We want to build a spraying hexacopter for farm-equipment dealers, who sell it to small spraying contractors. These people go from field to field in a small pickup, so it has to pack down to 1.1 m across and stay under 600 mm high. In the air it can be up to 2.2 m over everything. It carries 10 litres of pesticide or liquid fertiliser and should put out at least 3 litres a minute. Take-off weight with a full tank has to stay under 25 kg, because above that the contractor falls into a heavier licence class.

The contractors already own batteries and chargers: 12-cell packs, 44.4 V and 16 Ah, in a hard case of 130 x 190 x 77 mm that weighs 4 kg, with a plug on 10 mm contacts. Please use those, and let one person swap a pack without tools. I want 10 minutes of hover with the tank full, and for gusts a short burst of thrust of at least twice the full weight. A shorted pump mustn't bring the machine down. It will live in spray drift, rain and dust, it gets rinsed with water, and the nozzles will hit the crop now and then.

Plan on 2,000 a year. It shouldn't cost us more than about $2,500 to build, battery not included. The dealers do the repairs with hex keys and spanners, so a broken blade or wet electronics shouldn't mean stripping the whole machine. How we make it and who supplies what is up to you.

---

**Six rotors, 2.2 m in the air and 1.1 m in the pickup**

With 10 kg of liquid and a 25 kg ceiling, the dry machine gets 14.9 kg, and 4 kg of that is the battery. Each rotor then lifts 24.9 x 9.81 / 6 = 41 N in hover. I size the structure for 116 N a rotor, 696 N in all, which is 2.8 times the full weight.

I put the rotors 700 mm from the centre, so neighbours are also 700 mm apart. A 584 mm propeller leaves 116 mm between tips and gives 1,984 mm overall. At the 2.2 m limit I could fit about 656 mm propellers on 772 mm arms and save some 11 % of hover power. But the arms and motors would grow, and weight is the tightest target, so I stay with the smaller ones. Ideal hover power is 40.7^1.5 / √(2 x 1.2 x 0.268) = 324 W a rotor. At an overall efficiency of two thirds, still to be tested, that makes about 485 W each and 2,900 W in all. Using 80 % of the pack's 710 Wh gives 11.8 minutes.

The arms must fold, and there are three ways. The nozzles hang 264 mm below the arm axis, and the hinges lie 325 mm out. Folded upward, the nozzles would stick out to 589 mm from the centre, or 1,178 mm across. Folded downward, the pods would reach 422 mm below the arm axis, which stands only 408 mm above the ground. So the arms fold sideways about upright pins, by 114.5 degrees, and the nozzles stay upright. A folded pod lies where the next arm stood, so all six fold together. The rotor axes then lie 425 mm from the centre, and the outline is about 0.94 m across.

**Holding 116 N at the end of an arm**

At full thrust the hinge sees 116 x 0.375 = 43.5 N m. Across a knuckle 28.8 mm high that is a couple of 1.5 kN, too much to leave to an M4 pin in plastic lugs. The pin only guides the fold. In flight, a sleeve with a 42 x 4 mm thread and a cone screws over two half shells and clasps them. A side latch would be quicker, but it would hold one side only. The sleeve also leaves the middle open for leads and hose. They lie in the arm as a loose coil, which holds about 80 mm of spare hose where folding takes 48.

Outboard of the hinge I use a 30 x 1.5 mm carbon tube. It sees 116 x 0.313 = 36 N m where it leaves the hinge, about 40 MPa. The same tube in aluminium would weigh 117 g instead of 68 g. Inboard, where the arm needs tapped holes, a 6061 extrusion is cheaper. At the socket's mouth it bears 62 N m, about 33 MPa. The cost target also settles the joints: at 12,000 of each a year I mould both hinge halves and the sleeve in glass-filled nylon, where milled aluminium would take machine time on every piece. The sleeve's deep thread is cut after moulding.

The centre body has to pass six such moments across the machine. Two flat plates with clamps would do it, but they leave the electronics open to spray. I mould one ribbed nylon body instead. Three closed rings, 33 mm deep, run under all six sockets, and four saddles cross over each. The sockets are moulded first and laid in the tool, because four of the six point at a slant to its slides. I estimate 41 MPa at nose and tail at full thrust; that needs a load test.

**Motors and propellers**

A geared motor would be smaller, but a gearbox brings wear and dirt. I take a direct-drive outrunner with a 62 x 15 mm stator. At 3,800 rpm, or 398 rad/s, even the whole 485 W is only 1.2 N m against a rating of 1.3; the peak is 3 N m. The shaft runs in a 608 below, which takes the thrust, and a 6800 above, which floats on a wave washer. The bell's top is closed against rain, and slots milled under it work as a fan.

Each pod is two aluminium die castings, which also cool the speed controller. At 12,000 a year of each half, casting and then boring the bearing seats beats milling from solid. The blades are moulded nylon, since laying up 24,000 carbon blades a year doesn't fit the price. At 6,300 rpm I estimate a pull of 2 kN on each. An 8 mm steel bush, held in both hub plates, carries it in double shear. The blades swing against a little friction, and spin straightens them.

**Liquid, battery and water in the wrong places**

The tank is rotationally moulded HDPE, which stands up to the chemicals. Blow moulding would need a dearer tool and thin out in the deep bays for battery and pump; two injection-moulded halves would need a weld all round. Tank, liquid, pack and pump come to about 15.6 kg, or 38 N on average for each of four clamps on the carbon legs, and 2.8 times that at full thrust. The liquid's centre lies 55 mm ahead of the rotors' and the pack's 48 mm behind. With everything else centred, a full tank puts the balance (10 x 55 - 4 x 48) / 24.9 = 14 mm ahead of the middle, which the rotors trim.

The pack sits in the top of the tank under two straps and slides out to the rear, so all hoses rise ahead of it. A bought diaphragm pump feeds four nozzles of 0.85 l/min. They hang on rubber holders, so that one which strikes the crop swings aside.

The pump has its own 3 A fuse, in a covered holder on the power board. The main line has none, since one blown fuse there would stop all six rotors. The plug is rated for 180 A continuously, and plug and leads bear the 332 A peak for 10 s.

Foam gaskets seal the top cover, the lid and the hatch's edge. The belly has open drains, four more of them in the hatch, and a raised edge round its opening, because some water will pass the seam.

**Building and mending it**

The power board goes into the body first, then the arms, belly, hatch, avionics and top cover. Legs and tank follow, then skids, nozzles and hoses, and the propellers last. A blade comes out after six screws in its hub cap. The power board drops through the belly hatch once the battery, the main leads and the four hoses are off. Its eight plugs and the pump's fuse sit on its upper side, so the top cover and the avionics deck come off first to reach them. Four screws in the lid open the way to the flight controller's USB port and front plugs. To change the controller, the top cover comes off with six screws from below.

**Check against the brief**

- 10 litres: met for liquids as light as water; I estimate 12.4 litres inside. Filling it to the brim overloads the machine, so the tank must shrink to 10 litres at the brim; its shape round pack, pump and clamps has to be worked out. Liquid fertiliser can weigh 1.3 kg a litre, which puts take-off at 29.6 kg and hover at 9 minutes; will the buyer accept 7.6 litres of it?
- Under 25 kg: missed as it stands. Adding up the pieces I estimate 16.6 kg dry against my 14.9 kg budget, so 26.6 kg at take-off. More than 1.6 kg must come out. The centre body, arms, hinges and pods must be thinned to suit 90 N a rotor, a tenth above the 82 N (2 x 25 x 9.81 / 6) that twice the weight takes, with thrust limited to 90 N; what it saves has to be added up.
- Span 2.2 m: met, 1,984 mm. Height 600 mm: met, 496 mm. Folded 1.1 m: met, about 0.94 m.
- 3 l/min: 3.4 by the nozzles' rating; to be tested with the pump under pressure.
- 10 minutes' hover: 11.8 by calculation, 10.6 at the heavier weight; to be tested. At that weight hover also uses the motors' whole 1.3 N m.
- Twice the weight in thrust: the motors' peak of 3 N m gives at least 40.7 x 3 / 1.22 = 100 N a rotor, since the 1.22 N m still counts the motor's losses as torque. That is 2.3 times the weight at 26.6 kg, for 10 s. With the limit of 90 N a rotor it is 6 x 90 / (25 x 9.81) = 2.2 times at 25 kg. At twice the weight the front rotors, 606 mm ahead, each need 82 N and 491 x 0.014 / (4 x 0.606) = 3 N more for trim, which leaves 5 N for steering; to be tested.
- The contractors' pack, swapped without tools: met, with two straps and one plug. The 130 mm wide pack has a 160 mm bay, and its top lies 10 mm under the terminal boots.
- Shorted pump: its fuse should keep a plain short off the main line; to be tested. The pump's signal lead shares a plug with the pack's voltage, 50.4 V when full, so an optocoupler rated for 80 V stands between that plug and the flight controller. The flow meter shares the flight controller's 5 V supply, and a short there could stop the controller. So the meter has its own converter, which draws at most 0.3 A; with the other 0.9 A that is 1.2 A of the supply's 2 A. Both units sit on the hatch beside their sockets, and are to be tested with a short too.
- Drift, rain, dust and rinsing: to be tested, as are the rubber holders with a nozzle striking the crop.
- Repairs with hand tools: met for blades, power board and flight controller. Missed for a speed controller: it is glued into its pod base, and its lead has to be drawn out through the whole arm. It must be screwed down on a thermal pad, with plugs on its leads inside the pod; room for them has to be worked out. Missed too for the satellite receiver, whose dome has cross-head screws, and for the pump, whose hose clips need pincers: hex-socket screws and hex-headed worm-drive clips must replace them.
- $2,500: not costed; every piece has to be priced before release. Moulded joints and blades, cast pods, the rotationally moulded tank and the extruded inner arms serve it.

Other weak spots: the suction elbow hangs only 34 mm above the ground, so stubble can reach it. Friction washers alone hold the folded arms, and an arm forced 0.4 degrees past its stop touches the next hinge. So the smaller tank must carry its outlet higher, the folded arms need a strap round them, and the stop must act sooner.

The model that follows doesn't have the smaller tank, the thinner structure or the exchangeable speed controller yet, nor the higher outlet, the strap, the earlier stop and the new screws and clips, and I won't release it without all of them.

design.py (build123d, millimetres) builds the pieces and their assembly, and ends with product, the parts list, where each made piece names the folder of its shop programs. Its other words: bodies: what moves as one, the first standing still; joins: how the copies of a body hold; joints: a tree, each at 0 in the pose drawn; stops: copies that meet at the end of a range; cables: drawn only; order: each copy with the way it comes from, and how far; show: about six seconds of the product at work; carries: the load of its use; yearly: how many are made in a year; spec: the ratings, loads, sizes and flows of such a product; drives: what moves each axis; tools: tool points with their payload; balances: it walks, flies, swims or balances. Part 1 of 4:

FILE: design.py
"""Crop-spraying hexacopter, 10 litres: six folding arms, 23 inch propellers, four drop nozzles."""

import math
from functools import cache

from build123d import *


# ---- Layout. The nose (filler cap) points to -y; arms count anticlockwise from +x.
ARMS = 6
ARM_STEP = 360 / ARMS
ARM_Z = 408
ROTOR_R = 700
HINGE_R = 325
ROTOR_POSE = (107, 104, 93, 87, 89, 92)
NOZZLE_ARMS = (0, 3, 4, 5)
NOZZLE_POSE = (25, 0, 10, 150)
NYLON, DRAFT, LEAST_DRAFT = "PA6-GF30", 0.7, 0.55
DIE_DRAFT = 2.5
DRILL_POINT = 118
BEAD, BEAD_BITE, BEAD_TURNS = 1, 0.62, 2  # height, overlap and turns of a moulded thread. An inside one strips off its core, which limits the overlap
BEAD_PLAY, BORE_PLAY, BORE_DRAFT = 0.25, 0.1, 1  # a side: on the flanks, and at the floor of the threaded bore
CLEAR = {3: 3.4, 4: 4.5, 5: 5.3, 6: 6.4}  # clearance holes by thread
PILOT_D = 2.3  # for 2.9 mm tapping screws
WALL_BLEND, RIB_BLEND = 1, 0.6  # inside corners of mouldings: where walls meet, and at the roots of ribs and bosses
INSERT_L = {3: 6, 4: 8}  # thin-walled heat-set inserts; their holes are d + 1
FOAM_T, FOAM_GAP = 1.5, 1  # the hatch's gasket, free and squeezed
RIB_PLAY = 0.03  # of a tube on a parallel rib of its socket
PROFILE_PLAY = 0.3  # a side, round the extruded arm: it strays by 0.15 a side and its sockets by 0.1

# ---- Shell, with z = 0 at the arm axes
FACE_R, SIDE_R = 166, 158  # faces that the slanted and the side arms leave
SHOULDER_X, NOTCH, SIDE_Y, TAIL_Y = 110, (134, 58), 38, 172
SHELL_WALL, SHELL_H, SEAM = 2, 42, 0.2
COVER_DRAFT, BELLY_DRAFT = 2, 8
CORNER_R, COVER_EDGE_R, BELLY_EDGE_R = 8, 3, 5
CANOPY_H, CANOPY_DRAFT, CANOPY_CORNER_R, LID_T = 18, 2, 3.5, 2
CANOPY_NOSE, CANOPY_WING, CANOPY_TAIL = (7, -178), (117, 43), (67, 143)
CANOPY_SCALLOP, SCALLOP_BLEND = [(88, 20), (38, 25), (34, 108)], 10
HATCH, HATCH_CORNER_R = [(0, -150), (72, -12), (-72, -12)], 10
LID_SCREWS = [(0, -160), (84, 2), (-84, 2), (0, 128)]  # painted as the lid
LID_REST, LID_GAP = (0, 8), 1  # a pad under the middle of the lid, and its height
SPRUE_RELIEF = (6, 0.6)  # in the lid, over the sprue's stub on that pad
THROAT_H, THROAT_LEAD_IN, SKIRT_T = 8, (1.3, 2.2), 1.4  # the lid's skirt enters a throat round the opening
LID_GASKET_W, LID_GASKET_H, LID_GASKET_SQUEEZE = 4, 6, 1.2  # squeezed sideways between skirt and throat
TYPE_PLATE = (42, 13, 0.5)  # on the right flank of the canopy's tail
DOME_Y, DOME_D, DOME_H, DOME_LAND = -68, 84, 26, 1.2
DOME_SCREW_R, DOME_SCREWS = 29, 3
SHELL_SCREWS = [(s * x, y) for x, y in ((100, 100), (138, -32), (34, -146)) for s in (1, -1)]
EYE_Z, LENS_D, TAIL_LAMP_D = -31, 10, 10  # camera at the nose, status lamp at the tail
GROMMET_HOLE, GROMMET_BORE, HOSE_RISER, HOSE_RISER_R = 12, 8, (8.5, -46), 50  # all hoses come up ahead of the battery
BULKHEAD_X, BULKHEAD_Y, BULKHEAD_D = 50, -56, 10  # M8 sockets for pump and flow meter
BOARD_OPENING, BOARD_HATCH = (118, 134), (140, 150)  # the board comes out here, with the battery off
HATCH_SCREWS = [(x * 65, y * 45) for x in (1, -1) for y in (1, -1)]
HATCH_DRAIN, HATCH_DRAINS = (20, 6), [(x * 32, y * 61) for x in (1, -1) for y in (1, -1)]  # for what comes in by the arms or weeps from a hose
COAMING_H, DRAIN_D, DRAINS = 3, 4, [(0, -128), (0, 128), (-99, 0)]  # water that passes the seam stays off the hatch
TIE_X, TIE_Y, MAIN_LEAD_D = 99, 9, 8  # 6 AWG

# ---- Centre body, with z = 0 at the arm axes
BODY_INSET, BODY_WALL, RIM_H = 7, 2.5, 25
RIB_H, RIB_T, RAIL_Y = 22, 2.2, 22
RING_RIBS = (72, 90, 108, 120)
KEEL_H, KEEL_T, SADDLE_H, MOUTH_SADDLE = 33, 2.8, 31, 138  # closed rings pass under the sockets, and saddles over them
WELL_R, WELL_WALL = 50, 3
WELL_BOSSES = [(x * 50, y * 29) for x in (1, -1) for y in (1, -1)]
SOCKET_NECK, SOCKET_SINK, ROOT_LAND_X = 19, 0.2, -60  # the screws draw the tube up against a land, so its play lies below
SOCKET_L, SOCKET_WALL, SPIGOT_D, SPIGOT_IN, SPIGOT_OUT = 100, 3, 48, 20, 8
ROOT_SCREWS = (-89, -71)  # from the socket's mouth
PAD_HOLES = [(0, -148), (0, 152)]
GASKET_W, GASKET_T, GASKET_SQUEEZE = 5, 3, 1  # against rain and drift from above
DECK_R, DECK_T, DECK_SLOT_Y, DECK_SLOT = 66, 2, 47, (32, 12)
BOARD, BOARD_Z, BOARD_CORNER_R, BOARD_HOLE = (112, 72, 2), -35, 5, 3.5
SOCKET_RING_R, AUX_SOCKET_X, MAIN_PAD_Y = 28, 14, 11
XT60, CORE_Y, XT60_HOLE = (16, 8, 16), 3.6, 4.5  # AMASS XT60: shroud, half its pitch, pin hole
TERMINAL_STUDS = {"Plus": 6, "Minus": 5}  # the minus lug doesn't go over the plus stud
TERMINAL_D, TERMINAL_FOOT, TERMINAL_HOLE, STUD_L = 12, (14, 2), 7, 10  # over the insulation; the foot's side and height
TERMINAL_PINS, TERMINAL_PIN_HOLE = [(x * 4.5, y * 4.5) for x in (1, -1) for y in (1, -1)], 2.5  # they take the nut's torque
LUG_T, LUG_BARREL, BOOT_WALL, BOOT_COLLAR = 2, (9, 11, 27), 1.2, 3  # 16 mm2 tube lug: its barrel's diameter, start and end
SIGNAL_PLUG, SIGNAL_PITCH = (8, 4.5, 10), 6

# ---- Arm
ARM_SECTION = [(18, 6), (8.5, 17)]  # a hexagon, its side corners flattened for screws
ARM_BORE = [(14.8, 3.5), (16.6, 5.4), (7.9, 15.6), (3.5, 13.8)]  # with a land behind each flat for the screws
ARM_WALL, ARM_STOP_R = 3.2, 65
WEDGE_L, WEDGE_D, WEDGE_TIP_D, WEDGE_PROUD, WEDGE_SLIT = 10, 44.2, 40.2, 2.5, 4  # the collar can close it by 1.0; the smallest tube in the widest mouldings needs 0.75
COLLAR_D, COLLAR_BACK, COLLAR_LIP, COLLAR_RIBS, COLLAR_PITCH = 54, -8, 2, 36, 2
SPIGOT_THREAD, SPIGOT_TURNS = -9, 4  # where it starts, from the socket's mouth
TUBE_D, TUBE_WALL, TUBE_L = 30, 1.5, 322
TUBE_KEY, TUBE_RIBS = (4, 5), 6  # the key that clocks the tube in the hinge, and the ribs that centre it
LEAD_D, SIGNAL_D = 4.5, 2.5  # 12 AWG, and the signal lead
BUNG_T, BUNG_FLANGE, BUNG_LEADS, BUNG_SIGNAL = 3, (31.2, 3), (5, -6), (0, -1)

# ---- Folding joint, with x = 0 at the pin
PIN_Y, PIN_D, LUG_R, BUSH_D = 26, 4, 7, 7
FOLD, STOP_TOOTH, TOOTH_R = 114.5, 50, 10.5  # pushed 0.4 degrees past the tooth, a pod lands on the next hinge
FRAME_H, FRAME_Y, FRAME_BACK, FRAME_FRONT, FORK_H = 22, -26, -10, 6, 15.6
BUSH_H, KNUCKLE_H, FOLD_WASHER_T = 15.5, 14.4, 1.5  # a washer is squeezed to 1.3 between knuckle and lug
LAND_W = 8
LUG_BACK = [(-20, PIN_Y + LUG_R), (-24, 12)]
HINGE_START, HINGE_WALL, HINGE_BOSS, HINGE_BORE = -68, 3.2, 4.8, 31
HINGE_SCREWS, CLIP_SCREW_X, CLIP_SCREW_Z, CLIP_PILOT = (-57, -30), (FRAME_BACK + FRAME_FRONT) / 2, 13, 10.2
THREAD_D, THREAD_PITCH, THREAD_DEPTH, THREAD_PLAY = 42, 4, 1, 0.3  # flat-topped, 60 degrees
THREAD_START, THREAD_END, RELIEF_W = 8, 25, 6
CONE_D, CONE_START, CONE_END_D, CONE_END, TONGUE_END = 39.6, 30, 38.4, 39, 40
NEST_D, NEST_END_D, OUTER_END, TUBE_STOP = 34.6, 35.4, 62, 10
SLEEVE_D, SLEEVE_START, SLEEVE_GRIP_END, SLEEVE_END, FLUTES = 49, 9.2, 42, 54, 24
SLEEVE_TRAVEL, TAKE_UP = 40, 2.2  # the take-up closes the cone by 0.3

# ---- Pod, with its origin where the rotor axis meets the tube's
POD_D, POD_WALL, POD_TOP, POD_FLOOR, FIN_Z = 70, 2.5, 10, -18, -21
FLOOR_EDGE_R, NECK_EDGE_R = 3.5, 6
NOSE_X, NOSE_TOP, NOSE_FLOOR, LAMP = 47, 8, -15, (27, 11)  # the nose and its lamp are curved about the rotor's axis
NOSE_ARC, NOSE_ROOT, NOSE_CORNER_R, NOSE_BROW_R, NOSE_CHIN_R = 50, (16, 28), 12, 7, 4
CLAMP_X, CLAMP_D, CLAMP_GAP, FIN_D, FIN_PITCH, FIN_T = -94, 36, 0.75, 45, 5, 2.4
CLAMP_FINS, FIRST_FIN, FIN_TOP = 7, -72, 14
CREST_FINS, CREST_TOP = 3, 20  # the fins next to the motor run right round
TUBE_END = HINGE_R + TUBE_STOP + TUBE_L - ROTOR_R
CLAMP_END = TUBE_END + BUNG_FLANGE[1]
CLAMP_SCREW_Y = 19.5
CLAMP_SCREWS = [(x, s * CLAMP_SCREW_Y) for x in (-87, -77) for s in (1, -1)]  # heads and nuts lie in the clamp's side, two over two
RAIL_H, RAIL_W = 3.5, 45.6  # a rail runs along the fins' tips
SCREW_POCKET_W, SCREW_POCKET_Y = 6.8, 16.6  # the ribs between the pockets carry the rail, and a pocket's back keeps its nut from turning
POD_GASKET_T, POD_GASKET_LAP, POD_GASKET_BITE = 2, 7, 0.4  # the gasket's legs lie along the tube and press on it
POD_SCREW_R, POD_SCREW_ANGLES = 28, (45, 135, 225, 315)
HOLDER_SCREW_Y = 14
POD_KEY_X, POD_KEY_Z = -83, 19.5  # the screw on top of the clamp enters the tube and keeps the rotor upright
MR60, MR60_PITCH, PHASE_SOCKET_X = (20, 8, 11), 6, -27  # AMASS MR60, lying on the speed controller
PHASE_D, PHASE_X, PHASE_WINDOW, PHASE_LIP = 3.5, 23.5, (10, 22), 1.2  # 14 AWG; the plug passes through the window, and a grommet then shuts it
HOSE_SLOT_X, HOSE_SLOT = -64.5, (22, 10)  # the hose runs inside the arm and leaves under the clamp
TOWER_D, TOWER_FOOT_D, TOWER_FOOT, TOWER_TOP = 28, 32, 2, 32
LOWER_BEARING, LOWER_BEARING_Z = (8, 22, 7), 6  # 608
UPPER_BEARING, UPPER_BEARING_Z = (10, 19, 5), 27.7  # 6800; its outer ring floats on a wave spring
PRELOAD_SPRING, PRELOAD_GAP = (18.5, 15, 1.2), 1
CIRCLIP_GROOVE, UPPER_GROOVE_D, CIRCLIP_T = (23, 1.1), 20, 1  # DIN 472 22 x 1 and 19 x 1
STATOR_D, STATOR_Z, STACK, SLOTS, MAGNETS, AIR_GAP = 62, 14.5, 15, 24, 28, 0.4
RING_Z, RING_TOP, RING_BORE = 12, 32, 66.6  # cooling air enters under the ring
RING_GROOVES, RING_GROOVE = (16, 27), (1, 0.3)  # two turned lines; their width and depth
BELL_UNDER, BELL_TOP, BELL_BOSS_D, HUB_Z = 33, 37, 34, 38
FAN_SLOTS, FAN_SLOT_W, FAN_ROOT_R, FAN_TOP = 16, 6, 21, 35.5  # a radial fan under the closed top
SHAFT_HEAD, BELL_BORE, PILOT_PLAY = (14, 3.5), 12, 0.015  # the head pilots the hub, H7/g6

# ---- Propeller, 23 x 8.8 inch
PIVOT_X, HUB_BASE_T, HUB_CAP_T, HUB_GAP = 24, 4, 3, 10
PIVOT_D, PIVOT_HEAD, PIVOT_SPIGOT_D = 8, (10, 0.8), 6
BLADE_WASHER, WAVE_WASHER, WAVE_GAP = (18, 8.2, 1.4), (16, 8.4, 0.9), 0.7  # the wave washer alone sets the blade's friction
HUB_SCREWS = [(x * 9, y * 7.5) for x in (1, -1) for y in (1, -1)]
HUB_PLATE = [(33, 9, 8), (19, 9, 6), (15, 12.5, 3)]  # a quarter of the outline: x, y, corner radius
HUB_EYE_D, BLADE_FOLD = 10, 96.5
BLADE_EYE_D, BLADE_EYE_T, BLADE_LAND = 23, HUB_GAP - 2 * BLADE_WASHER[2] - WAVE_GAP, 0.9
BLADE_ROWS = [  # from the pivot, leading edge, trailing edge, pitch angle, thickness
    (2, 11, -11, 0, 6.4), (7, 11, -11, 0, 6.4), (13, 11, -11, 1, 6.4), (23, 12, -16, 7, 6.3), (35, 15, -25, 15, 6), (48, 17, -32, 18, 5.2),
    (66, 18, -32, 18, 4.6), (95, 17, -28, 16, 4), (130, 16, -24, 14, 3.5), (170, 14, -20, 12, 3),
    (210, 12, -16, 10, 2.5), (240, 10, -13, 9, 2.1), (258, 8, -11, 8, 1.8), (268, 4, -9, 8, 1.4)]
BLADE_Z = HUB_Z + HUB_BASE_T + BLADE_WASHER[2] + BLADE_EYE_T / 2
HUB_CAP_Z = HUB_Z + HUB_BASE_T + HUB_GAP

# ---- Drop rods, from the pod's origin
HOLDER_D, HOLDER_END, HOLDER_FLANGE = 21, -68, (36, 3)
HOLDER_SLEEVE = (4.5, 2.7, 7, 0.5)  # barrel and flange; the screw seats on it, with the rubber squeezed a tenth
ROD_D, ROD_WALL, ROD_TOP, ROD_END = 14, 1, -38, -203
ROD_SLOT_Z, ROD_SLOT = -92, (30, 9)
HOSE_D, SUCTION_D = 8, 12
HOSE_BORE = {HOSE_D: 6, SUCTION_D: 8}  # they kink at a radius of 23 and 24, and are bent to 26 and 38
PUSH_IN = 0.08  # how much tighter a fitting or a socket is than what it holds

# ---- Landing gear
SKID_X, SKID_L, FOAM_D, FOAM_BORE, FOAM_L = 255, 500, 38, 19, 165
LEG_D, LEG_WALL, LEG_Y, LEG_LEAN = 20, 1.5, 62, 23
SKID_Z, SKID_CHAMFER = FOAM_D / 2, 0.4
FITTING_D, PINCH_SLIT, PINCH_EAR, PINCH_X = 26, 2, 6, 16.5
T_CLAMP_H, T_CLAMP_W, T_EAR = 44, 44, 5
T_SCREWS = [(s * y, z) for y, z in ((15, 38), (16, 16)) for s in (1, -1)]
SEAT_Z, SEAT_T, SEAT_L, SEAT_STOP = ARM_Z - SHELL_H - SEAM, 4, 32, 7
SEAT_SCREWS = [(x, s * 18) for x in (-22, -1) for s in (1, -1)]  # from the leg's axis
LEG_BOLT, LEG_BOLT_HOLE, LEG_BOLT_BOSS = -16, 4.1, 14.5  # through seat and leg, from the seat's top
TANK_CLAMP_Z, TANK_CLAMP_L = 235, 26
BLOCK_W, BLOCK_TOP, BLOCK_FOOT = 25, 6, -13  # the block that reaches under the tank, from the clamp's centre
BLOCK_WALL, BLOCK_ROOF, BLOCK_FILLET, BLOCK_SCREW_X = 3, 5, 1.5, -35  # it is cored from below
CLAMP_EAR, CLAMP_EAR_REACH, CLAMP_EAR_R = 5.5, 18.5, 2  # half the ear's thickness, its tip and its blend
EAR_SCREW_X, EAR_SCREWS, SPOT_D = 14.5, (-7.5, 7.5), 7  # across and along the leg

# ---- Tank
TANK_WALL, TANK_EDGE_R, POCKET_R, POCKET_LIP_R, POCKET_DRAFT = 3, 10, 6, 5, 2
TANK_TOP, TANK_BELT, TANK_BOTTOM = 288, 250, 90
TANK_DECK = [(34, -305), (78, -246), (114, -140), (119, -40), (122, 110), (72, 167)]  # each plan is a spline: the poles of its right half, from nose to tail
TANK_WAIST = [(37, -309), (85, -242), (141, -140), (144, -40), (145, 126), (80, 173)]
TANK_BILGE = [(47, -188), (92, -188), (140, -125), (144, -40), (148, 120), (76, 172)]
TANK_KEEL = [(44, -148), (80, -148), (94, -115), (102, -55), (90, 20), (42, 60)]
TANK_SUMP = [(14, -122), (26, -112), (32, -100), (32, -86), (28, -72), (16, -62)]
TANK_SHOULDER = [(TANK_TOP, TANK_DECK), (269, TANK_WAIST), (TANK_BELT, TANK_WAIST)]  # the skin runs from the first plan to the last, and those between draw it toward them
TANK_BELLY = [(TANK_BELT, TANK_WAIST), (224, TANK_WAIST), (165, TANK_BILGE), (100, TANK_KEEL), (TANK_BOTTOM, TANK_SUMP)]
FILLER_Y, FILLER_D, FILLER_H, FILLER_PITCH, FILLER_BORE = -238, 106, 21, 4, 92
NECK_WALL, NECK_FLANGE, NECK_STEP = 4.3, 2, 2  # the flange stands a step outside the thread, the hole in the tank a step inside
OUTLET_Y, OUTLET_D, OUTLET_H, OUTLET_PITCH, OUTLET_BORE = -93, 40, 18, 3, 25
NECK_THREAD = 10  # where it starts, above the tank's face
CAP_D, CAP_WALL, CAP_SKIRT, CAP_GRIP, CAP_SCALLOPS = 114, 2.5, 17, 14, 12
SEAL_T, SEAL_SQUEEZE = 2, 0.4
SPONGE_T, SPONGE_SQUEEZE = 3, 0.9  # the filler's seal is pushed into its cap, behind the thread
STRAINER_RIM, RIM_W = 1, 2.2  # sunk in the neck, so that the seal lies on the neck itself
TANK_HOLE, TANK_WASHER, BLOCK_WASHER = 5.6, (9, 4.3, 0.8), (12, 4.3, 1)  # for screws into the tank, whose inserts stray by 0.8
INSERT_FLANGE = (12, 1)  # of the four heat-set inserts that carry the tank
INSERT_HEAD, SPACER_D = (8, 1), 10  # the battery plate and the pump bracket bear on the heads of their heat-set inserts
BAY_W, BAY_FRONT, BAY_Z = 160, -76, 253  # battery recess
PUMP_BAY_W, PUMP_BAY_FRONT, PUMP_BAY_Z = 108, 24, 160
LEDGE_Z, LEDGE_W, LEDGE_BACK = TANK_CLAMP_Z + BLOCK_TOP + INSERT_FLANGE[1], 34, 16
TOP_INSERTS = [(s * x, y) for x, y in ((47, -155), (98, -92), (98, 92)) for s in (1, -1)]
NOSE_INSERT = (40, -198)  # a pair, flush in the chin, for a ground radar
BATTERY, BATTERY_Y = (130, 190, 77), 48  # 12 cells, 16 Ah
TRAY, TRAY_LIFT, STRAP_W, STRAP_T, STRAP_Y = (146, 222, 2), 3, 20, 1.2, (-55, 55)
BATTERY_CORNER_R, PAD_T = 6, 1
TRAY_SCREWS = [(x * 50, y * 103) for x in (1, -1) for y in (1, -1)]
TRAY_SLOTS, TRAY_SLOT_PITCH = 9, 18
PUMP_Y, BRACKET = 75, (92, 80, 3)
BRACKET_SCREWS = [(x * 39, y * 33) for x in (1, -1) for y in (1, -1)]
PUMP_SCREWS = [(x * 31, y * 18) for x in (1, -1) for y in (1, -1)]
PUMP_AXIS, PUMP_PORT_X, PUMP_PORT_Y, PUMP_FOOT = -26, 38, 58, 3.5
INLET_D, OUTLET_BARB_D, BARB_L, SWOLLEN_D = 10.5, 6.5, 12, 13.8  # the suction hose is warmed, and swells over the inlet
PORT_D, PORT_PITCH = 13.16, 1.337  # G1/4

X, Y, Z = Vector(1, 0, 0), Vector(0, 1, 0), Vector(0, 0, 1)
CUT = Mode.SUBTRACT


# ---------------------------------------------------------------- outlines and features


def polar(r, angle, centre=(0, 0)):
    return centre[0] + r * math.cos(math.radians(angle)), centre[1] + r * math.sin(math.radians(angle))


def slope(angle):
    return math.tan(math.radians(angle))


def mirrored(half):
    """An outline from its right half."""
    return [*half, *((-x, *rest) for x, *rest in reversed(half) if x)]


def quartered(quarter):
    """An outline from its first quarter."""
    return mirrored([*((x, -y, *rest) for x, y, *rest in reversed(quarter)), *quarter])


def rectangle(x0, x1, y0, y1):
    return [(x0, y0), (x1, y0), (x1, y1), (x0, y1)]


def hexagon(r):
    """Flats at r, square to the arms."""
    return [polar(r / math.cos(math.radians(ARM_STEP / 2)), ARM_STEP * (k + 0.5)) for k in range(ARMS)]


def anticlockwise(points):
    area = sum(a[0] * b[1] - b[0] * a[1] for a, b in zip(points, [*points[1:], points[0]]))
    return points if area > 0 else points[::-1]


def inset(points, by):
    """An anticlockwise outline with every side moved inward."""
    moved = []
    for before, at, after in zip([points[-1], *points], points, [*points[1:], points[0]]):
        m, n = (Z.cross(Vector(b) - Vector(a)).normalized() for a, b in ((before, at), (at, after)))
        moved.append(tuple(Vector(at) + (m + n) * by / (1 + m.dot(n)))[:2])
    return moved


def flat(points, corner=0):
    """A sketch through the points; a third number gives a corner its own radius."""
    with BuildSketch(mode=Mode.PRIVATE) as sketch:
        Polygon(*[p[:2] for p in anticlockwise(points)], align=None)
        for x, y, radius in [(*p, corner)[:3] for p in points]:
            if radius:
                fillet(sketch.vertices().sort_by_distance((x, y, 0))[0], radius)
    return sketch.face()


def prism(outline, z0, z1, draft=0, plane=Plane.XY):
    """An outline (points or a sketch) extruded from z0 to z1 of a plane; draft narrows it on the way."""
    height = abs(z1 - z0)
    if isinstance(outline, Face):
        face = outline if outline.normal_at().Z > 0 else -outline
        solid = Solid.extrude_taper(face, Z * height, draft) if draft else Solid.extrude(face, Z * height)
    else:
        low, high = ([(*p, z) for p in inset(anticlockwise(outline), z * slope(draft))] for z in (0, height))
        sides = [(low[n - 1], low[n], high[n], high[n - 1]) for n in range(len(low))]
        solid = Solid(Shell([Face(Wire.make_polygon(corners)) for corners in (low, high, *sides)]))
    return plane.offset(z0) * (solid if z1 > z0 else solid.mirror(Plane.XY))


def pad(outline, z0, z1, draft=0, plane=Plane.XY, mode=Mode.ADD):
    add(prism(outline, z0, z1, draft, plane), mode=mode)


def revolved(profile, plane=Plane.XY, arc=360):
    """(radius, height) points revolved about a plane's z axis, starting at its x axis."""
    return plane * Solid.revolve(Plane.XZ * flat(profile), arc, Axis.Z)


def turned(profile, plane=Plane.XY, arc=360, mode=Mode.ADD):
    add(revolved(profile, plane, arc), mode=mode)


def pin(at, along, d, length, draft=0):
    """A pin, boss or hole from a point along a direction; draft narrows it on the way."""
    plane = Plane(at, z_dir=along)
    return Solid.make_cone(d / 2, d / 2 - length * slope(draft), length, plane) if draft else Solid.make_cylinder(d / 2, length, plane)


def rod(at, along, d, length, draft=0, mode=Mode.ADD):
    add(pin(at, along, d, length, draft), mode=mode)


def level(builder, z):
    """The flat faces at a height."""
    return builder.faces().filter_by(Axis.Z).filter_by_position(Axis.Z, z - 0.01, z + 0.01)


def rib(a, b, z0, z1, thick=RIB_T, draft=DRAFT):
    side = Z.cross(Vector(b) - Vector(a)).normalized() * thick / 2
    return prism([tuple(p)[:2] for p in (Vector(a) - side, Vector(b) - side, Vector(b) + side, Vector(a) + side)], z0, z1, draft)


def insert_seat(at, along, thread, depth):
    """The hole for a heat-set insert, cored on to depth."""
    seat, r = INSERT_L[thread] + 0.5, (thread + 1) / 2
    return revolved([(0, 0), (r, 0), (r, seat), (r - 0.2, seat), (r - 0.2 - (depth - seat) * slope(LEAST_DRAFT), depth), (0, depth)], Plane(at, z_dir=along))


def drilled(at, along, d, depth):
    """A blind hole that ends in the drill's point."""
    return revolved([(0, 0), (d / 2, 0), (d / 2, depth), (0, depth + d / 2 / slope(DRILL_POINT / 2))], Plane(at, z_dir=along))


def thread_ridge(d, pitch, start, turns=BEAD_TURNS, plane=Plane.XY, inside=False):
    """A moulded right-handed thread about a plane's z axis, with 60 degree flanks and blunt ends on its x axis. An inside one's crest is drafted."""
    way = -1 if inside else 1
    middle, height = (d - BEAD_BITE) / 2, BEAD_BITE / 2
    half_width = lambda out: pitch / 4 - (BEAD_PLAY / 2 + out) * slope(30)
    foot, lean = height - BEAD - 0.2, 0.03 * inside
    section = flat([(middle + way * out, s * half_width(out)) for out, s in ((foot, -1), (height - lean, -1), (height, 1), (foot, 1))])
    turn = Solid.sweep(Plane.XZ * section, Edge.make_helix(pitch, pitch, middle), is_frenet=True)
    return [plane.offset(start + n * pitch) * turn for n in range(turns)]


def land(out, reach, width, mouth, end):
    """A rib along x in a drafted socket, with a parallel crest at reach and a lead-in at the mouth."""
    lead_in = math.copysign(3, end - mouth)
    return prism([(mouth, reach + 1), (mouth + lead_in, reach), (end, reach), (end, reach + 1.5), (mouth, reach + 1.5)], -width / 2, width / 2, plane=Plane((0, 0, 0), X, X.cross(out)))


def drill(holes):
    """Cuts (at, along, diameter, depth) holes; a fifth number is their draft."""
    add([pin(*hole) for hole in holes], mode=CUT)


ALONG_X = Plane.YZ  # for profiles turned about x: they start at +y
ACROSS_Y = Plane((0, 0, 0), X, -Y)  # for outlines in x and z


def face_y(x):
    """Where the shell's face at a slanted arm passes x."""
    return (FACE_R - x * math.cos(math.radians(ARM_STEP))) / math.sin(math.radians(ARM_STEP))


TAIL_X = (FACE_R - TAIL_Y * math.sin(math.radians(ARM_STEP))) / math.cos(math.radians(ARM_STEP))
FLANK = [(SIDE_R, SIDE_Y), NOTCH, (SHOULDER_X, face_y(SHOULDER_X))]
SKIN = mirrored([(0, -face_y(0)), *((x, -y) for x, y in reversed(FLANK)), *FLANK, (TAIL_X, TAIL_Y)])
ROOT_R = [FACE_R if k % 3 else SIDE_R for k in range(ARMS)]
RADIAL = [Plane((0, 0, 0), (*polar(1, ARM_STEP * k + 90), 0), (*polar(1, ARM_STEP * k), 0)) for k in range(ARMS)]
LEG_WAY = Vector(-math.sin(math.radians(LEG_LEAN)), 0, math.cos(math.radians(LEG_LEAN)))  # up a right leg
ALONG_LEG = Plane((0, 0, 0), Y.cross(LEG_WAY), LEG_WAY)


def leg_x(z):
    return SKID_X - (z - SKID_Z) * slope(LEG_LEAN)


def arm_section(grow=0):
    return inset(quartered(ARM_SECTION), -grow)


SEAT_BOSSES = [(sx * (leg_x(SEAT_Z) + x), sy * LEG_Y + y) for sx in (1, -1) for sy in (1, -1) for x, y in SEAT_SCREWS]


# ---------------------------------------------------------------- centre body and shell


SOCKET_TOP = ARM_SECTION[1][1] + SOCKET_WALL


def socket_form():
    """The outside of an arm socket, with x = 0 at its mouth."""
    r, seat = SPIGOT_D / 2 - BEAD, -SOCKET_NECK
    with BuildPart(mode=Mode.PRIVATE) as form:
        pad(arm_section(SOCKET_WALL), -SOCKET_L, seat, plane=ALONG_X)
        turned([(0, seat - 5), (r - 5, seat - 5), (r, seat - 1), (r, 0), (0, 0)], ALONG_X)
    return form.part


def socket_core():
    seat, tip = -SOCKET_NECK, WEDGE_PROUD - WEDGE_L
    mouth = WEDGE_D - (WEDGE_D - WEDGE_TIP_D) * WEDGE_PROUD / WEDGE_L
    with BuildPart(mode=Mode.PRIVATE) as core:
        pad(arm_section(PROFILE_PLAY + SOCKET_L * slope(LEAST_DRAFT)), 0, -SOCKET_L, LEAST_DRAFT, Plane(Z * -SOCKET_SINK, Y, X))
        fillet(core.edges().group_by(SortBy.LENGTH, tol_digits=0)[-1], WALL_BLEND)
        add(land(Z, ARM_SECTION[1][1] + RIB_PLAY, LAND_W, ROOT_LAND_X, -SOCKET_L), mode=CUT)
        turned([(0, seat), (WEDGE_TIP_D / 2 - (tip - seat) * slope(DRAFT), seat), (WEDGE_TIP_D / 2, tip), (mouth / 2, 0), (0, 0)], ALONG_X)
    return core.part


def make_arm_socket():
    """Moulded first, and the body round it, since the mould's slides move only along x and y"""
    with BuildPart() as socket:
        add(socket_form())
        add(thread_ridge(SPIGOT_D, COLLAR_PITCH, SPIGOT_THREAD, SPIGOT_TURNS, Plane((0, 0, 0), -Y, X)))
        add(socket_core(), mode=CUT)
        drill((X * x + Z * SOCKET_TOP, -Z, CLEAR[3], 5) for x in ROOT_SCREWS)
    return socket.part


SOCKET_AT = [Rot(0, 0, ARM_STEP * k) * Pos(r + SPIGOT_OUT, 0, 0) for k, r in enumerate(ROOT_R)]


def arm_ways():
    """From each socket to the well, open below: room for the tube as far as its stop, then a lower one for the leads."""
    def arch(drop):
        upper = [(x, y - drop) for x, y in arm_section(PROFILE_PLAY) if y > 0]
        lean = RIB_H * slope(DRAFT)
        side = max(x for x, _ in upper) + lean
        return [*upper, (-side, 0), (-side - lean, -RIB_H), (side + lean, -RIB_H), (side, 0)]

    return [prism(arch(drop), start, end, plane=plane) for plane, r in zip(RADIAL, ROOT_R) for drop, start, end in ((1.8, WELL_R - 2, ARM_STOP_R), (0, ARM_STOP_R, r + SPIGOT_OUT - SOCKET_L))]


def ring_rib(r, height, thick=RIB_T):
    return prism(hexagon(r + thick / 2), 0, height, DRAFT) - prism(hexagon(r - thick / 2 + abs(height) * slope(DRAFT)), height, 0, DRAFT)


def across_arm(plane, r, half):
    return [tuple(plane.from_local_coords((s * half, 0, r)))[:2] for s in (1, -1)]


def rib_grid():
    """Rings and spokes on the upper side, where the pads at nose and tail stay flat; rails along the sockets on both sides."""
    corner, spread = RAIL_Y / math.sin(math.radians(ARM_STEP / 2)), slope(ARM_STEP / 2)
    rails = [ends for plane in RADIAL for ends in zip(*(across_arm(plane, r, RAIL_Y) for r in (WELL_R + 1, FACE_R)))]
    with BuildPart(mode=Mode.PRIVATE) as grid:
        add([ring_rib(r, RIB_H) for r in RING_RIBS])
        add([prism([(0, s * corner), *((x * FACE_R * spread, s * (corner + FACE_R)) for x in (1, -1))], 0, RIB_H) for s in (1, -1)], mode=CUT)
        add([*(rib(polar(RING_RIBS[0], angle), polar(FACE_R, angle), 0, RIB_H) for angle in (30, 150, 210, 330)),
             *(rib(*ends, 0, s * RIB_H) for ends in rails for s in (1, -1))])
        pad(inset(SKIN, BODY_INSET + BODY_WALL / 2), -RIB_H, RIB_H, mode=Mode.INTERSECT)
    return grid.part


def arm_straps():
    """The rings carry the arms' moments round the body in tension; the saddles hold each socket down."""
    return [*(ring_rib(r, -KEEL_H, KEEL_T) for r in RING_RIBS[1:]),
            *(rib(*across_arm(plane, r, RAIL_Y + KEEL_T / 2), 0, SADDLE_H, KEEL_T) for plane in RADIAL for r in (*RING_RIBS[1:], MOUTH_SADDLE))]


def corner_spokes():
    """At nose and tail, where the pads break the upper rings, a spoke ties the lower rings' corners to the well, and a short one backs the well's corner."""
    return [rib(hexagon(WELL_R + WELL_WALL / 2)[corner], hexagon(r)[corner], 0, height, KEEL_T) for corner in (1, 4) for r, height in ((RING_RIBS[-1], -KEEL_H), (RING_RIBS[0], RIB_H))]


def between_arms(at):
    return all(abs(local.X) > RAIL_Y or local.Z < 0 for local in (plane.to_local_coords(at) for plane in RADIAL))


@cache
def centre_body_form():
    """The body as its mould is cut, before the sockets are laid in."""
    web, lean, board_top = BODY_WALL / 2, RIM_H * slope(DRAFT), BOARD_Z + BOARD[2]
    frames = [SEAT_BOSSES[n:n + 4] for n in range(0, len(SEAT_BOSSES), 4)]  # four bosses for each leg seat
    with BuildPart() as body:
        add([prism(inset(SKIN, BODY_INSET), 0, s * RIM_H, DRAFT) for s in (1, -1)])
        add([prism(inset(SKIN, BODY_INSET + BODY_WALL - lean / 2), s * RIM_H, s * web, DRAFT) for s in (1, -1)], mode=CUT)
        add([prism(arm_section(SOCKET_WALL), WELL_R + 1, r + SPIGOT_OUT - SOCKET_L, 0, plane) for plane, r in zip(RADIAL, ROOT_R)])
        add([rib(frame[a], frame[b], 0, 4 - SHELL_H, RIB_T + 0.4) for frame in frames for a, b in ((0, 1), (1, 3), (3, 2), (2, 0))]
            + [pin((x, y, 0), -Z, 10.5, ARM_Z - SEAT_Z, DRAFT) for x, y in SEAT_BOSSES]
            + [pin((x, y, 0), Z * s, 9, RIB_H, DRAFT) for x, y in SHELL_SCREWS for s in (1, -1)])
        add([rib_grid(), *arm_straps(), *corner_spokes(), *(prism(hexagon(WELL_R + WELL_WALL), 0, s * RIB_H, DRAFT) for s in (1, -1))])
        add([prism(hexagon(WELL_R + RIB_H * slope(DRAFT)), s * RIB_H, 0, DRAFT) for s in (1, -1)], mode=CUT)
        add([pin((x, y, 0), way, 8.5, length, DRAFT) for x, y in WELL_BOSSES for way, length in ((Z, RIB_H), (-Z, -board_top))])
        for s in (1, -1):
            floors = [face for face in level(body, s * web) if face.area > 100 and between_arms(face.center())]
            fillet([edge for face in floors for edge in face.edges()], RIB_BLEND)
        add([*arm_ways(),
             *(insert_seat((x, y, z), way, 3, abs(z) - web) for x, y in WELL_BOSSES for z, way in ((RIB_H, -Z), (board_top, Z))),
             *(insert_seat((x, y, SEAT_Z - ARM_Z), Z, 4, ARM_Z - SEAT_Z - web) for x, y in SEAT_BOSSES),
             *(pin((x, y, s * RIB_H), Z * -s, CLEAR[4] + 0.4, RIB_H, LEAST_DRAFT) for x, y in SHELL_SCREWS for s in (1, -1)),
             *(pin((x, y, web), -Z, 9, BODY_WALL) for x, y in PAD_HOLES)], mode=CUT)
    return body.part


def make_centre_body():
    with BuildPart() as body:
        add(centre_body_form())
        add([at * socket_form() for at in SOCKET_AT], mode=CUT)
    return body.part


def shell_form(way, draft, edge_r, wall=0):
    """The solid shape of a shell half, or of the room in it."""
    with BuildPart(mode=Mode.PRIVATE) as form:
        pad(flat(inset(SKIN, wall), CORNER_R + SHELL_H * slope(draft) / 2 - wall), way * SEAM, way * (SHELL_H - wall), draft)
        fillet(form.faces().sort_by(Axis((0, 0, 0), Z * way))[-1].edges(), edge_r - wall)
    return form.part


def canopy_outline(wall=0):
    """The arrow of the canopy: straight flanks, a scallop behind each wing and a flared tail."""
    with BuildSketch(mode=Mode.PRIVATE) as sketch:
        with BuildLine():
            Polyline((0, CANOPY_NOSE[1]), CANOPY_NOSE, CANOPY_WING, CANOPY_SCALLOP[0])
            ThreePointArc(*CANOPY_SCALLOP)
            Polyline(CANOPY_SCALLOP[-1], CANOPY_TAIL, (0, CANOPY_TAIL[1]))
            mirror(about=Plane.YZ)
        make_face()
        for corners, radius in (((CANOPY_NOSE, CANOPY_WING, CANOPY_TAIL), CANOPY_CORNER_R), (CANOPY_SCALLOP[::2], SCALLOP_BLEND)):
            fillet([v for v in sketch.vertices() if any(abs(abs(v.X) - x) + abs(v.Y - y) < 0.1 for x, y in corners)], radius)
        if wall:
            offset(amount=-wall, kind=Kind.INTERSECTION)
    return sketch.face()


CANOPY_TOP = SHELL_H + CANOPY_H - LID_GAP  # a rim, the throat and five pads stand on it and carry the lid
LID_Z = SHELL_H + CANOPY_H
LID_INSET = CANOPY_H * slope(CANOPY_DRAFT)
SKIRT_INSET = LID_GASKET_W - LID_GASKET_SQUEEZE


def hatch_outline(grow=0):
    return flat(inset(HATCH, -grow), HATCH_CORNER_R + grow)


def cover_form(wall=0):
    with BuildPart(mode=Mode.PRIVATE) as form:
        add(shell_form(1, COVER_DRAFT, COVER_EDGE_R, wall))
        pad(canopy_outline(wall), SHELL_H - wall, CANOPY_TOP - wall, CANOPY_DRAFT)
        if not wall:
            fillet(level(form, SHELL_H)[0].inner_wires()[0].edges(), WALL_BLEND)
    return form.part


def notches(grow=0):
    """Where the arm sockets pass through the shell."""
    return [pin(plane.z_dir * (root - SPIGOT_IN), plane.z_dir, SPIGOT_D + 0.6 + 2 * grow, 2 * SPIGOT_IN) for plane, root in zip(RADIAL, ROOT_R)]


@cache
def make_top_cover():
    ceiling, seal_z = SHELL_H - SHELL_WALL, RIM_H + GASKET_T - GASKET_SQUEEZE
    seal_inset, (flare, depth) = BODY_INSET + BODY_WALL / 2, THROAT_LEAD_IN
    with BuildPart(mode=Mode.PRIVATE) as seal_rib:
        pad(inset(SKIN, seal_inset - 1.1), ceiling, seal_z, DRAFT)
        pad(inset(SKIN, seal_inset + 0.9), seal_z, ceiling, DRAFT, mode=CUT)
    with BuildPart() as cover:
        add(cover_form())
        add(cover_form(SHELL_WALL), mode=CUT)
        add(notches(), mode=CUT)
        add([seal_rib.part, *(pin((x, y, ceiling), -Z, 10, ceiling - RIB_H, DRAFT) for x, y in SHELL_SCREWS)])
        fillet(cover.edges(Select.LAST).group_by(Axis.Z, tol_digits=2)[-1], RIB_BLEND)
        add([insert_seat((x, y, RIB_H), Z, 4, ceiling - RIB_H) for x, y in SHELL_SCREWS], mode=CUT)
        pad(canopy_outline(LID_INSET), CANOPY_TOP, LID_Z)
        pad(canopy_outline(LID_INSET + SHELL_WALL), CANOPY_TOP, LID_Z, mode=CUT)
        add([pin((x, y, LID_Z), -Z, 8.5, INSERT_L[3] + 1, 1) for x, y in LID_SCREWS])
        rod((*LID_REST, CANOPY_TOP), Z, 9, LID_GAP, 10)
        drill(((x, y, LID_Z), -Z, 4, INSERT_L[3] + 1) for x, y in LID_SCREWS)
        pad(hatch_outline(SHELL_WALL), CANOPY_TOP, LID_Z - THROAT_H, DRAFT)
        pad(hatch_outline(SHELL_WALL + 1), CANOPY_TOP, LID_Z)
        pad(hatch_outline(), LID_Z, LID_Z - THROAT_H, DRAFT, mode=CUT)
        pad(hatch_outline(flare), LID_Z, LID_Z - depth - 0.5, math.degrees(math.atan2(flare, depth)), mode=CUT)
        fillet(level(cover, CANOPY_TOP - SHELL_WALL).edges(), WALL_BLEND)
    return cover.part


EYES = [((0, -face_y(0) - 5, EYE_Z), Y, LENS_D + 0.4, 20), ((0, TAIL_Y + 5, EYE_Z), -Y, TAIL_LAMP_D + 0.2, 20)]


def board_opening(grow=0):
    return flat(rectangle(*(s * (size / 2 + grow) for size in BOARD_OPENING for s in (-1, 1))), 5 + grow)


@cache
def make_belly_cover():
    floor = SHELL_WALL - SHELL_H
    with BuildPart() as belly:
        add(shell_form(-1, BELLY_DRAFT, BELLY_EDGE_R))
        add(shell_form(-1, BELLY_DRAFT, BELLY_EDGE_R, SHELL_WALL), mode=CUT)
        add(notches(), mode=CUT)
        add([pin((x, y, floor), Z, 12.5, -RIB_H - floor, 1) for x, y in SHELL_SCREWS])  # towers that sink the screw heads
        drill(((x, y, -SHELL_H), Z, 9, SHELL_H - RIB_H - SHELL_WALL, 1) for x, y in SHELL_SCREWS)
        drill(((x, y, -RIB_H), -Z, CLEAR[4], SHELL_WALL) for x, y in SHELL_SCREWS)
        drill(((x, y, -SHELL_H), Z, 10.2, SHELL_WALL) for x, y in SEAT_BOSSES)
        pad(board_opening(SHELL_WALL + 0.3), floor, floor + COAMING_H)
        pad(board_opening(), -SHELL_H, floor + COAMING_H, mode=CUT)
        drill(((x, y, -SHELL_H), Z, DRAIN_D, SHELL_WALL) for x, y in (*DRAINS, (TIE_X, TIE_Y), (TIE_X, -TIE_Y)))
        add([pin((x, y, floor), Z, 8.5, INSERT_L[3] + 1 - SHELL_WALL, 1) for x, y in HATCH_SCREWS])
        drill(((x, y, -SHELL_H), Z, 4, INSERT_L[3] + 1) for x, y in HATCH_SCREWS)
        drill(EYES)
    return belly.part


TERMINALS = [(0, MAIN_PAD_Y), (0, -MAIN_PAD_Y)]  # plus, minus
HOSE_RISERS = [polar(HOSE_RISER_R, ARM_STEP * k) if k % 3 else (HOSE_RISER[0] * (-1) ** k, HOSE_RISER[1]) for k in NOZZLE_ARMS]
GROMMET_WALL = (GROMMET_HOLE - GROMMET_BORE) / 2
BULKHEADS = [(BULKHEAD_X, BULKHEAD_Y), (-BULKHEAD_X, BULKHEAD_Y)]  # pump, flow meter


def make_board_hatch():
    """A grommet grips each terminal and each hose, and the sockets seal on their flanges. Four slots drain it."""
    with BuildPart() as hatch:
        with BuildSketch():
            RectangleRounded(*BOARD_HATCH, 8)
            with Locations(*HOSE_RISERS):
                Circle(GROMMET_HOLE / 2, mode=CUT)
            with Locations(*TERMINALS):
                Circle(TERMINAL_D / 2 + GROMMET_WALL, mode=CUT)
            with Locations(*HATCH_DRAINS):
                SlotOverall(*HATCH_DRAIN, mode=CUT)
            with Locations(*BULKHEADS):
                Circle(BULKHEAD_D / 2 + 0.1, mode=CUT)
            with Locations(*HATCH_SCREWS):
                Circle(CLEAR[3] / 2 + 0.1, mode=CUT)
        extrude(amount=SHELL_WALL)
    return hatch.part


def make_hatch_gasket():
    with BuildPart() as gasket:
        with BuildSketch():
            RectangleRounded(*BOARD_HATCH, 8)
            add(board_opening(1), mode=CUT)
            with Locations(*HATCH_SCREWS):
                Circle(CLEAR[3] / 2, mode=CUT)
        extrude(amount=FOAM_T)
    return gasket.part


def make_lid_gasket():
    """Lies round the lid's skirt. It presses sideways on the throat, so it doesn't lift the lid between its screws."""
    with BuildPart() as gasket:
        pad(hatch_outline(LID_GASKET_SQUEEZE), 0, LID_GASKET_H)
        pad(hatch_outline(-SKIRT_INSET), 0, LID_GASKET_H, mode=CUT)
    return gasket.part


GASKET = [inset(SKIN, BODY_INSET + BODY_WALL / 2 + s * GASKET_W / 2) for s in (-1, 1)]


def make_cover_gasket():
    with BuildPart() as gasket:
        pad(flat(GASKET[0], 4), 0, GASKET_T)
        pad(flat(GASKET[1], 4), 0, GASKET_T, mode=CUT)
    return gasket.part


DOME_BOSSES = [polar(DOME_SCREW_R, 90 + 360 * n / DOME_SCREWS) for n in range(DOME_SCREWS)]


def make_canopy_lid():
    """Screwed over the hatch of the avionics; it carries the satellite antenna."""
    with BuildPart() as lid:
        pad(hatch_outline(-SKIRT_INSET), 0, -THROAT_H, DRAFT)
        pad(hatch_outline(THROAT_H * slope(DRAFT) - SKIRT_INSET - SKIRT_T), -THROAT_H, 0, DRAFT, mode=CUT)
        pad(canopy_outline(LID_INSET), 0, LID_T)
        drill(((x, y, 0), Z, CLEAR[3] + 0.2, LID_T) for x, y in LID_SCREWS)
        drill(((x, DOME_Y + y, 0), Z, 3.2, LID_T) for x, y in DOME_BOSSES)
        rod((0, DOME_Y, 0), Z, 12, LID_T, mode=CUT)
        rod((*LID_REST, 0), Z, *SPRUE_RELIEF, 10, mode=CUT)
    return lid.part


DOME_R = (DOME_D ** 2 / 4 + (DOME_H - DOME_LAND) ** 2) / (2 * (DOME_H - DOME_LAND))


def make_antenna_dome():
    with BuildPart() as dome:
        with Locations((0, 0, DOME_H - DOME_R)):
            Sphere(DOME_R)
            Sphere(DOME_R - SHELL_WALL, mode=CUT)
        rod((0, 0, 0), Z, DOME_D, DOME_H + 1, DRAFT, mode=Mode.INTERSECT)  # an upright land round the rim
        for x, y in DOME_BOSSES:
            rod((x, y, 0), Z, 6, 19, -DRAFT)
            rod((x, y, 0), Z, PILOT_D + 0.1, 12, LEAST_DRAFT, mode=CUT)
        with Locations((0, 0, DOME_H - DOME_R)):
            Sphere(DOME_R, mode=Mode.INTERSECT)
    return dome.part


def make_avionics_deck():
    with BuildPart() as deck:
        with BuildSketch():
            add(flat(hexagon(DECK_R), 8))
            with Locations(*WELL_BOSSES):
                Circle(CLEAR[3] / 2, mode=CUT)
            with Locations((0, DECK_SLOT_Y), (0, -DECK_SLOT_Y)):
                SlotOverall(*DECK_SLOT, mode=CUT)
        extrude(amount=DECK_T)
    return deck.part

BOARD_SOCKETS = [*((*polar(SOCKET_RING_R, ARM_STEP * k), ARM_STEP * k + 90) for k in range(ARMS)), (AUX_SOCKET_X, 0, 90), (-AUX_SOCKET_X, 0, 270)]  # arms, pump, power module


def make_power_board():
    with BuildPart() as board:
        with BuildSketch():
            RectangleRounded(*BOARD[:2], BOARD_CORNER_R)
            with Locations(*WELL_BOSSES):
                Circle(BOARD_HOLE / 2, mode=CUT)
            with Locations(*[polar(s * CORE_Y, turn, (x, y)) for x, y, turn in BOARD_SOCKETS for s in (1, -1)]):
                Circle(XT60_HOLE / 2, mode=CUT)
            with Locations(*TERMINALS):
                Circle(TERMINAL_HOLE / 2, mode=CUT)
                with Locations(*TERMINAL_PINS):
                    Circle(TERMINAL_PIN_HOLE / 2, mode=CUT)
        extrude(amount=BOARD[2])
    return board.part


# ---------------------------------------------------------------- arms and folding joints

SIDES = [(Z, ARM_SECTION[1][1]), (-Z, ARM_SECTION[1][1]), (Y, ARM_SECTION[0][0]), (-Y, ARM_SECTION[0][0])]  # the tube's flats
INNER_ARM_L = HINGE_R + FRAME_BACK - ARM_STOP_R
INNER_ARM_TAPS = [
    *((X * (root + SPIGOT_OUT + x - ARM_STOP_R) + Z * SIDES[0][1], -Z, 3, 5) for root in (SIDE_R, FACE_R) for x in ROOT_SCREWS),  # a pair for a side arm, a pair for a slanted one
    *((X * (HINGE_R + x - ARM_STOP_R) + out * reach, -out, 3, 5) for x in HINGE_SCREWS for out, reach in SIDES)]


def make_inner_arm():
    with BuildPart() as tube:
        pad(arm_section(), 0, INNER_ARM_L, plane=ALONG_X)
        pad(quartered(ARM_BORE), 0, INNER_ARM_L, plane=ALONG_X, mode=CUT)
        drill(INNER_ARM_TAPS)
    return tube.part


def make_root_wedge():
    """A slit taper that the collar drives between tube and socket; x = 0 at its outer end."""
    with BuildPart() as wedge:
        turned([(0, -WEDGE_L), (WEDGE_TIP_D / 2, -WEDGE_L), (WEDGE_D / 2, 0), (0, 0)], ALONG_X)
        pad(arm_section(0.02 + WEDGE_L * slope(LEAST_DRAFT)), -WEDGE_L, 0, LEAST_DRAFT, ALONG_X, mode=CUT)
        pad(rectangle(-WEDGE_SLIT / 2, WEDGE_SLIT / 2, -WEDGE_D, -1), -WEDGE_L, 0, DRAFT, ALONG_X, mode=CUT)
    return wedge.part


def make_root_collar():
    """x = 0 where its lip bears on the wedge."""
    r, bore, eye = COLLAR_D / 2, SPIGOT_D / 2 + BORE_PLAY, 19.4
    with BuildPart() as collar:
        turned([(bore - COLLAR_BACK * slope(BORE_DRAFT), COLLAR_BACK), (r, COLLAR_BACK), (r - 0.2, COLLAR_LIP - 1), (r - 1.2, COLLAR_LIP), (eye + 0.5, COLLAR_LIP), (eye, COLLAR_LIP - 0.5), (eye, 0), (bore, 0)], ALONG_X)
        drill((Vector(COLLAR_BACK, *polar(r + 0.5, 360 * n / COLLAR_RIBS)), X, 2.4, COLLAR_LIP - COLLAR_BACK, -1) for n in range(COLLAR_RIBS))
        add(thread_ridge(SPIGOT_D, COLLAR_PITCH, SPIGOT_THREAD + 2.25 * COLLAR_PITCH, plane=Plane(X * -WEDGE_PROUD, Z, X), inside=True))
    return collar.part


PIN = (0, PIN_Y)


def lug_outline(points):
    """The pin's round, continued through the points."""
    with BuildSketch(mode=Mode.PRIVATE) as sketch:
        add(flat(points))
        with Locations(PIN):
            Circle(LUG_R)
    return sketch.face()


ROOT_W, SLEEVE_ROOT_W = 1.6, 1.4  # flats at the bottom of the male and the female groove


def thread_groove(root_d, mouth_d, root_w, start, turns):
    """Right-handed turns about x, which begin on top."""
    flare = abs(mouth_d - root_d) / 2 * slope(30)
    section = Plane.XZ * flat([(d / 2, s * (root_w / 2 + grow)) for d, s, grow in ((root_d, -1, 0), (mouth_d, -1, flare), (mouth_d, 1, flare), (root_d, 1, 0))])
    turn = Solid.sweep(section, Edge.make_helix(THREAD_PITCH, THREAD_PITCH, root_d / 2), is_frenet=True)
    return [Plane(X * (start + n * THREAD_PITCH), Z, X) * turn for n in range(turns)]


@cache
def threaded_shell(side):
    """One half of the lock's male thread and cone; side: -1 on the inner hinge, 1 on the outer."""
    bore = NEST_D / 2 - 1
    with BuildPart(mode=Mode.PRIVATE) as shell:
        turned([(bore, 0.1), (THREAD_D / 2, 0.1), (THREAD_D / 2, THREAD_END), (CONE_D / 2, THREAD_END + 1.2), (CONE_D / 2, CONE_START), (CONE_END_D / 2, CONE_END),
                (CONE_END_D / 2 - 0.4, TONGUE_END), (bore, TONGUE_END)], Plane((0, 0, 0), Z.rotate(Axis.X, 30), X))
        for turn in thread_groove(THREAD_D - 2 * THREAD_DEPTH, THREAD_D + 0.6, ROOT_W, THREAD_START - THREAD_PITCH, 6):
            add(turn, mode=CUT)
        split(bisect_by=Plane((0, 0, 0), z_dir=Y * side))
    return shell.part


def fork_room():
    """The room between the lugs. Its radial face stops the knuckle's tooth when the arm is folded."""
    with BuildSketch(mode=Mode.PRIVATE) as plan:
        with Locations(PIN):
            Circle(TOOTH_R + 0.4)
        add(flat([PIN, polar(20, STOP_TOOTH + FOLD, PIN), (-20, 0), (0, 0)]), mode=CUT)
        with Locations(PIN):
            Circle(LUG_R + 0.3)
    with BuildPart(mode=Mode.PRIVATE) as room:
        pad(plan.face(), -FRAME_H, FRAME_H)
        pad([(-12, -FORK_H), (12, -FORK_H - 0.25), (12, FORK_H + 0.25), (-12, FORK_H)], 0, -2 * PIN_Y, plane=ACROSS_Y, mode=Mode.INTERSECT)
    return room.part


def hinge_socket_core():
    """A jig holds tube and hinge in line while epoxy fills the gap, which is narrowest on four parallel lands under the screws. These are tightened once it has set."""
    with BuildPart(mode=Mode.PRIVATE) as core:
        pad(arm_section(PROFILE_PLAY + 0.1 + (FRAME_BACK - HINGE_START) * slope(LEAST_DRAFT)), HINGE_START, FRAME_BACK, LEAST_DRAFT, ALONG_X)
        fillet(core.edges().group_by(SortBy.LENGTH, tol_digits=0)[-1], WALL_BLEND)
        add([land(out, reach + PROFILE_PLAY, LAND_W, HINGE_START, FRAME_BACK) for out, reach in SIDES], mode=CUT)
    return core.part


def hinge_nest_core():
    with BuildPart(mode=Mode.PRIVATE) as core:
        turned([(0, FRAME_BACK), (HINGE_BORE / 2 - 0.1, FRAME_BACK), (HINGE_BORE / 2, -1.2), (HINGE_BORE / 2 + 0.9, -0.3), (NEST_D / 2, -0.3), (NEST_END_D / 2, TONGUE_END), (0, TONGUE_END)], ALONG_X)
    return core.part


CLIP_PILOTS = [((CLIP_SCREW_X, FRAME_Y - 1, s * CLIP_SCREW_Z), Y, PILOT_D + 0.1, CLIP_PILOT + 1, LEAST_DRAFT) for s in (1, -1)]


def frame_pockets():
    """Corings of the hinge frame: ribbed side pocket, slots behind the lugs, slots from above and below."""
    side = Plane((0, FRAME_Y - 1, 0), Z, Y)  # its x is z, its y is x
    with BuildPart(mode=Mode.PRIVATE) as clip_side:
        pad(rectangle(2.5 - FRAME_H, FRAME_H - 2.5, FRAME_BACK + 2.5, FRAME_FRONT - 2.5), 0, 15, 1, side)
        rod((FRAME_BACK, 0, 0), X, THREAD_D - 1, FRAME_FRONT - FRAME_BACK, mode=CUT)
        for s in (1, -1):
            pad(rectangle(s * 4 - 0.8, s * 4 + 0.8, FRAME_BACK, FRAME_FRONT), 8, 0, 0, side, mode=CUT)
            rod((CLIP_SCREW_X, FRAME_Y - 1, s * CLIP_SCREW_Z), Y, 6, 16, -1, mode=CUT)
    with BuildPart(mode=Mode.PRIVATE) as lug_side:
        for x in (-18.6, -14.2):
            pad(rectangle(x, x + 2.8, 1 - FORK_H, FORK_H - 1), -PIN_Y - LUG_R, -10, DRAFT, ACROSS_Y)
        pad(arm_section(HINGE_WALL), HINGE_START, 0, plane=ALONG_X, mode=CUT)
    with BuildPart(mode=Mode.PRIVATE) as tops:
        for s in (1, -1):
            for y in (-8, 5):
                pad(rectangle(FRAME_BACK + 2.2, -2.5, y, y + 11.2), s * FRAME_H, s * 2, 1)
            pad(rectangle(-0.5, FRAME_FRONT - 2, -9.5, -2.2), s * FRAME_H, s * 2, 1)
            pad(rectangle(LUG_BACK[1][0] + 3, FRAME_BACK - 1, 13.6, 16.6), s * FRAME_H, s * FORK_H, 1)
        turned([(0, FRAME_BACK), (HINGE_BORE / 2 + 3, FRAME_BACK), (HINGE_BORE / 2 + 3, -1), (NEST_D / 2 + 2.6, -1), (NEST_D / 2 + 2.6, FRAME_FRONT), (0, FRAME_FRONT)], ALONG_X, mode=CUT)
    return clip_side.part, lug_side.part, tops.part


@cache
def make_inner_hinge():
    with BuildSketch(mode=Mode.PRIVATE) as fan:  # pockets between the ribs of a lug
        add(flat(inset([(-5, 17), (-5, PIN_Y + LUG_R), LUG_BACK[0], (LUG_BACK[1][0] + 1, 17)], 1.8)))
        with Locations(PIN):
            Circle(LUG_R + 1, mode=CUT)
            Rectangle(60, 1.6, rotation=10, mode=CUT)
    with BuildPart() as hinge:
        pad(arm_section(HINGE_WALL), HINGE_START, FRAME_BACK + 1, plane=ALONG_X)
        frame = lug_outline([(FRAME_BACK, FRAME_Y), (FRAME_FRONT, FRAME_Y), (FRAME_FRONT, 0), (0, 0), (0, PIN_Y + LUG_R), *LUG_BACK, (FRAME_BACK, LUG_BACK[1][1])])
        for s in (1, -1):
            pad(frame, 0, s * FRAME_H, DRAFT)
        add(threaded_shell(-1))
        for out, reach in SIDES:
            for x in HINGE_SCREWS:
                rod(X * x + out * (reach + 1), out, 8, HINGE_BOSS - 1)
        for s in (1, -1):  # pad for an antenna foot
            rod((sum(HINGE_SCREWS) / 2, 0, s * (SIDES[0][1] + 1)), Z * s, 13, HINGE_WALL + 0.5, 3)
        add([fork_room(), hinge_socket_core(), hinge_nest_core(), *frame_pockets()], mode=CUT)
        for face in fan.faces():
            for s in (1, -1):
                pad(face, s * FRAME_H, s * (FRAME_H - 3.5), mode=CUT)
        drill((X * x + out * (reach + 5), -out, CLEAR[3], 8) for x in HINGE_SCREWS for out, reach in SIDES)
        drill(CLIP_PILOTS)
        rod((*PIN, -FRAME_H), Z, PIN_D + 0.1, 2 * FRAME_H, mode=CUT)
    return hinge.part
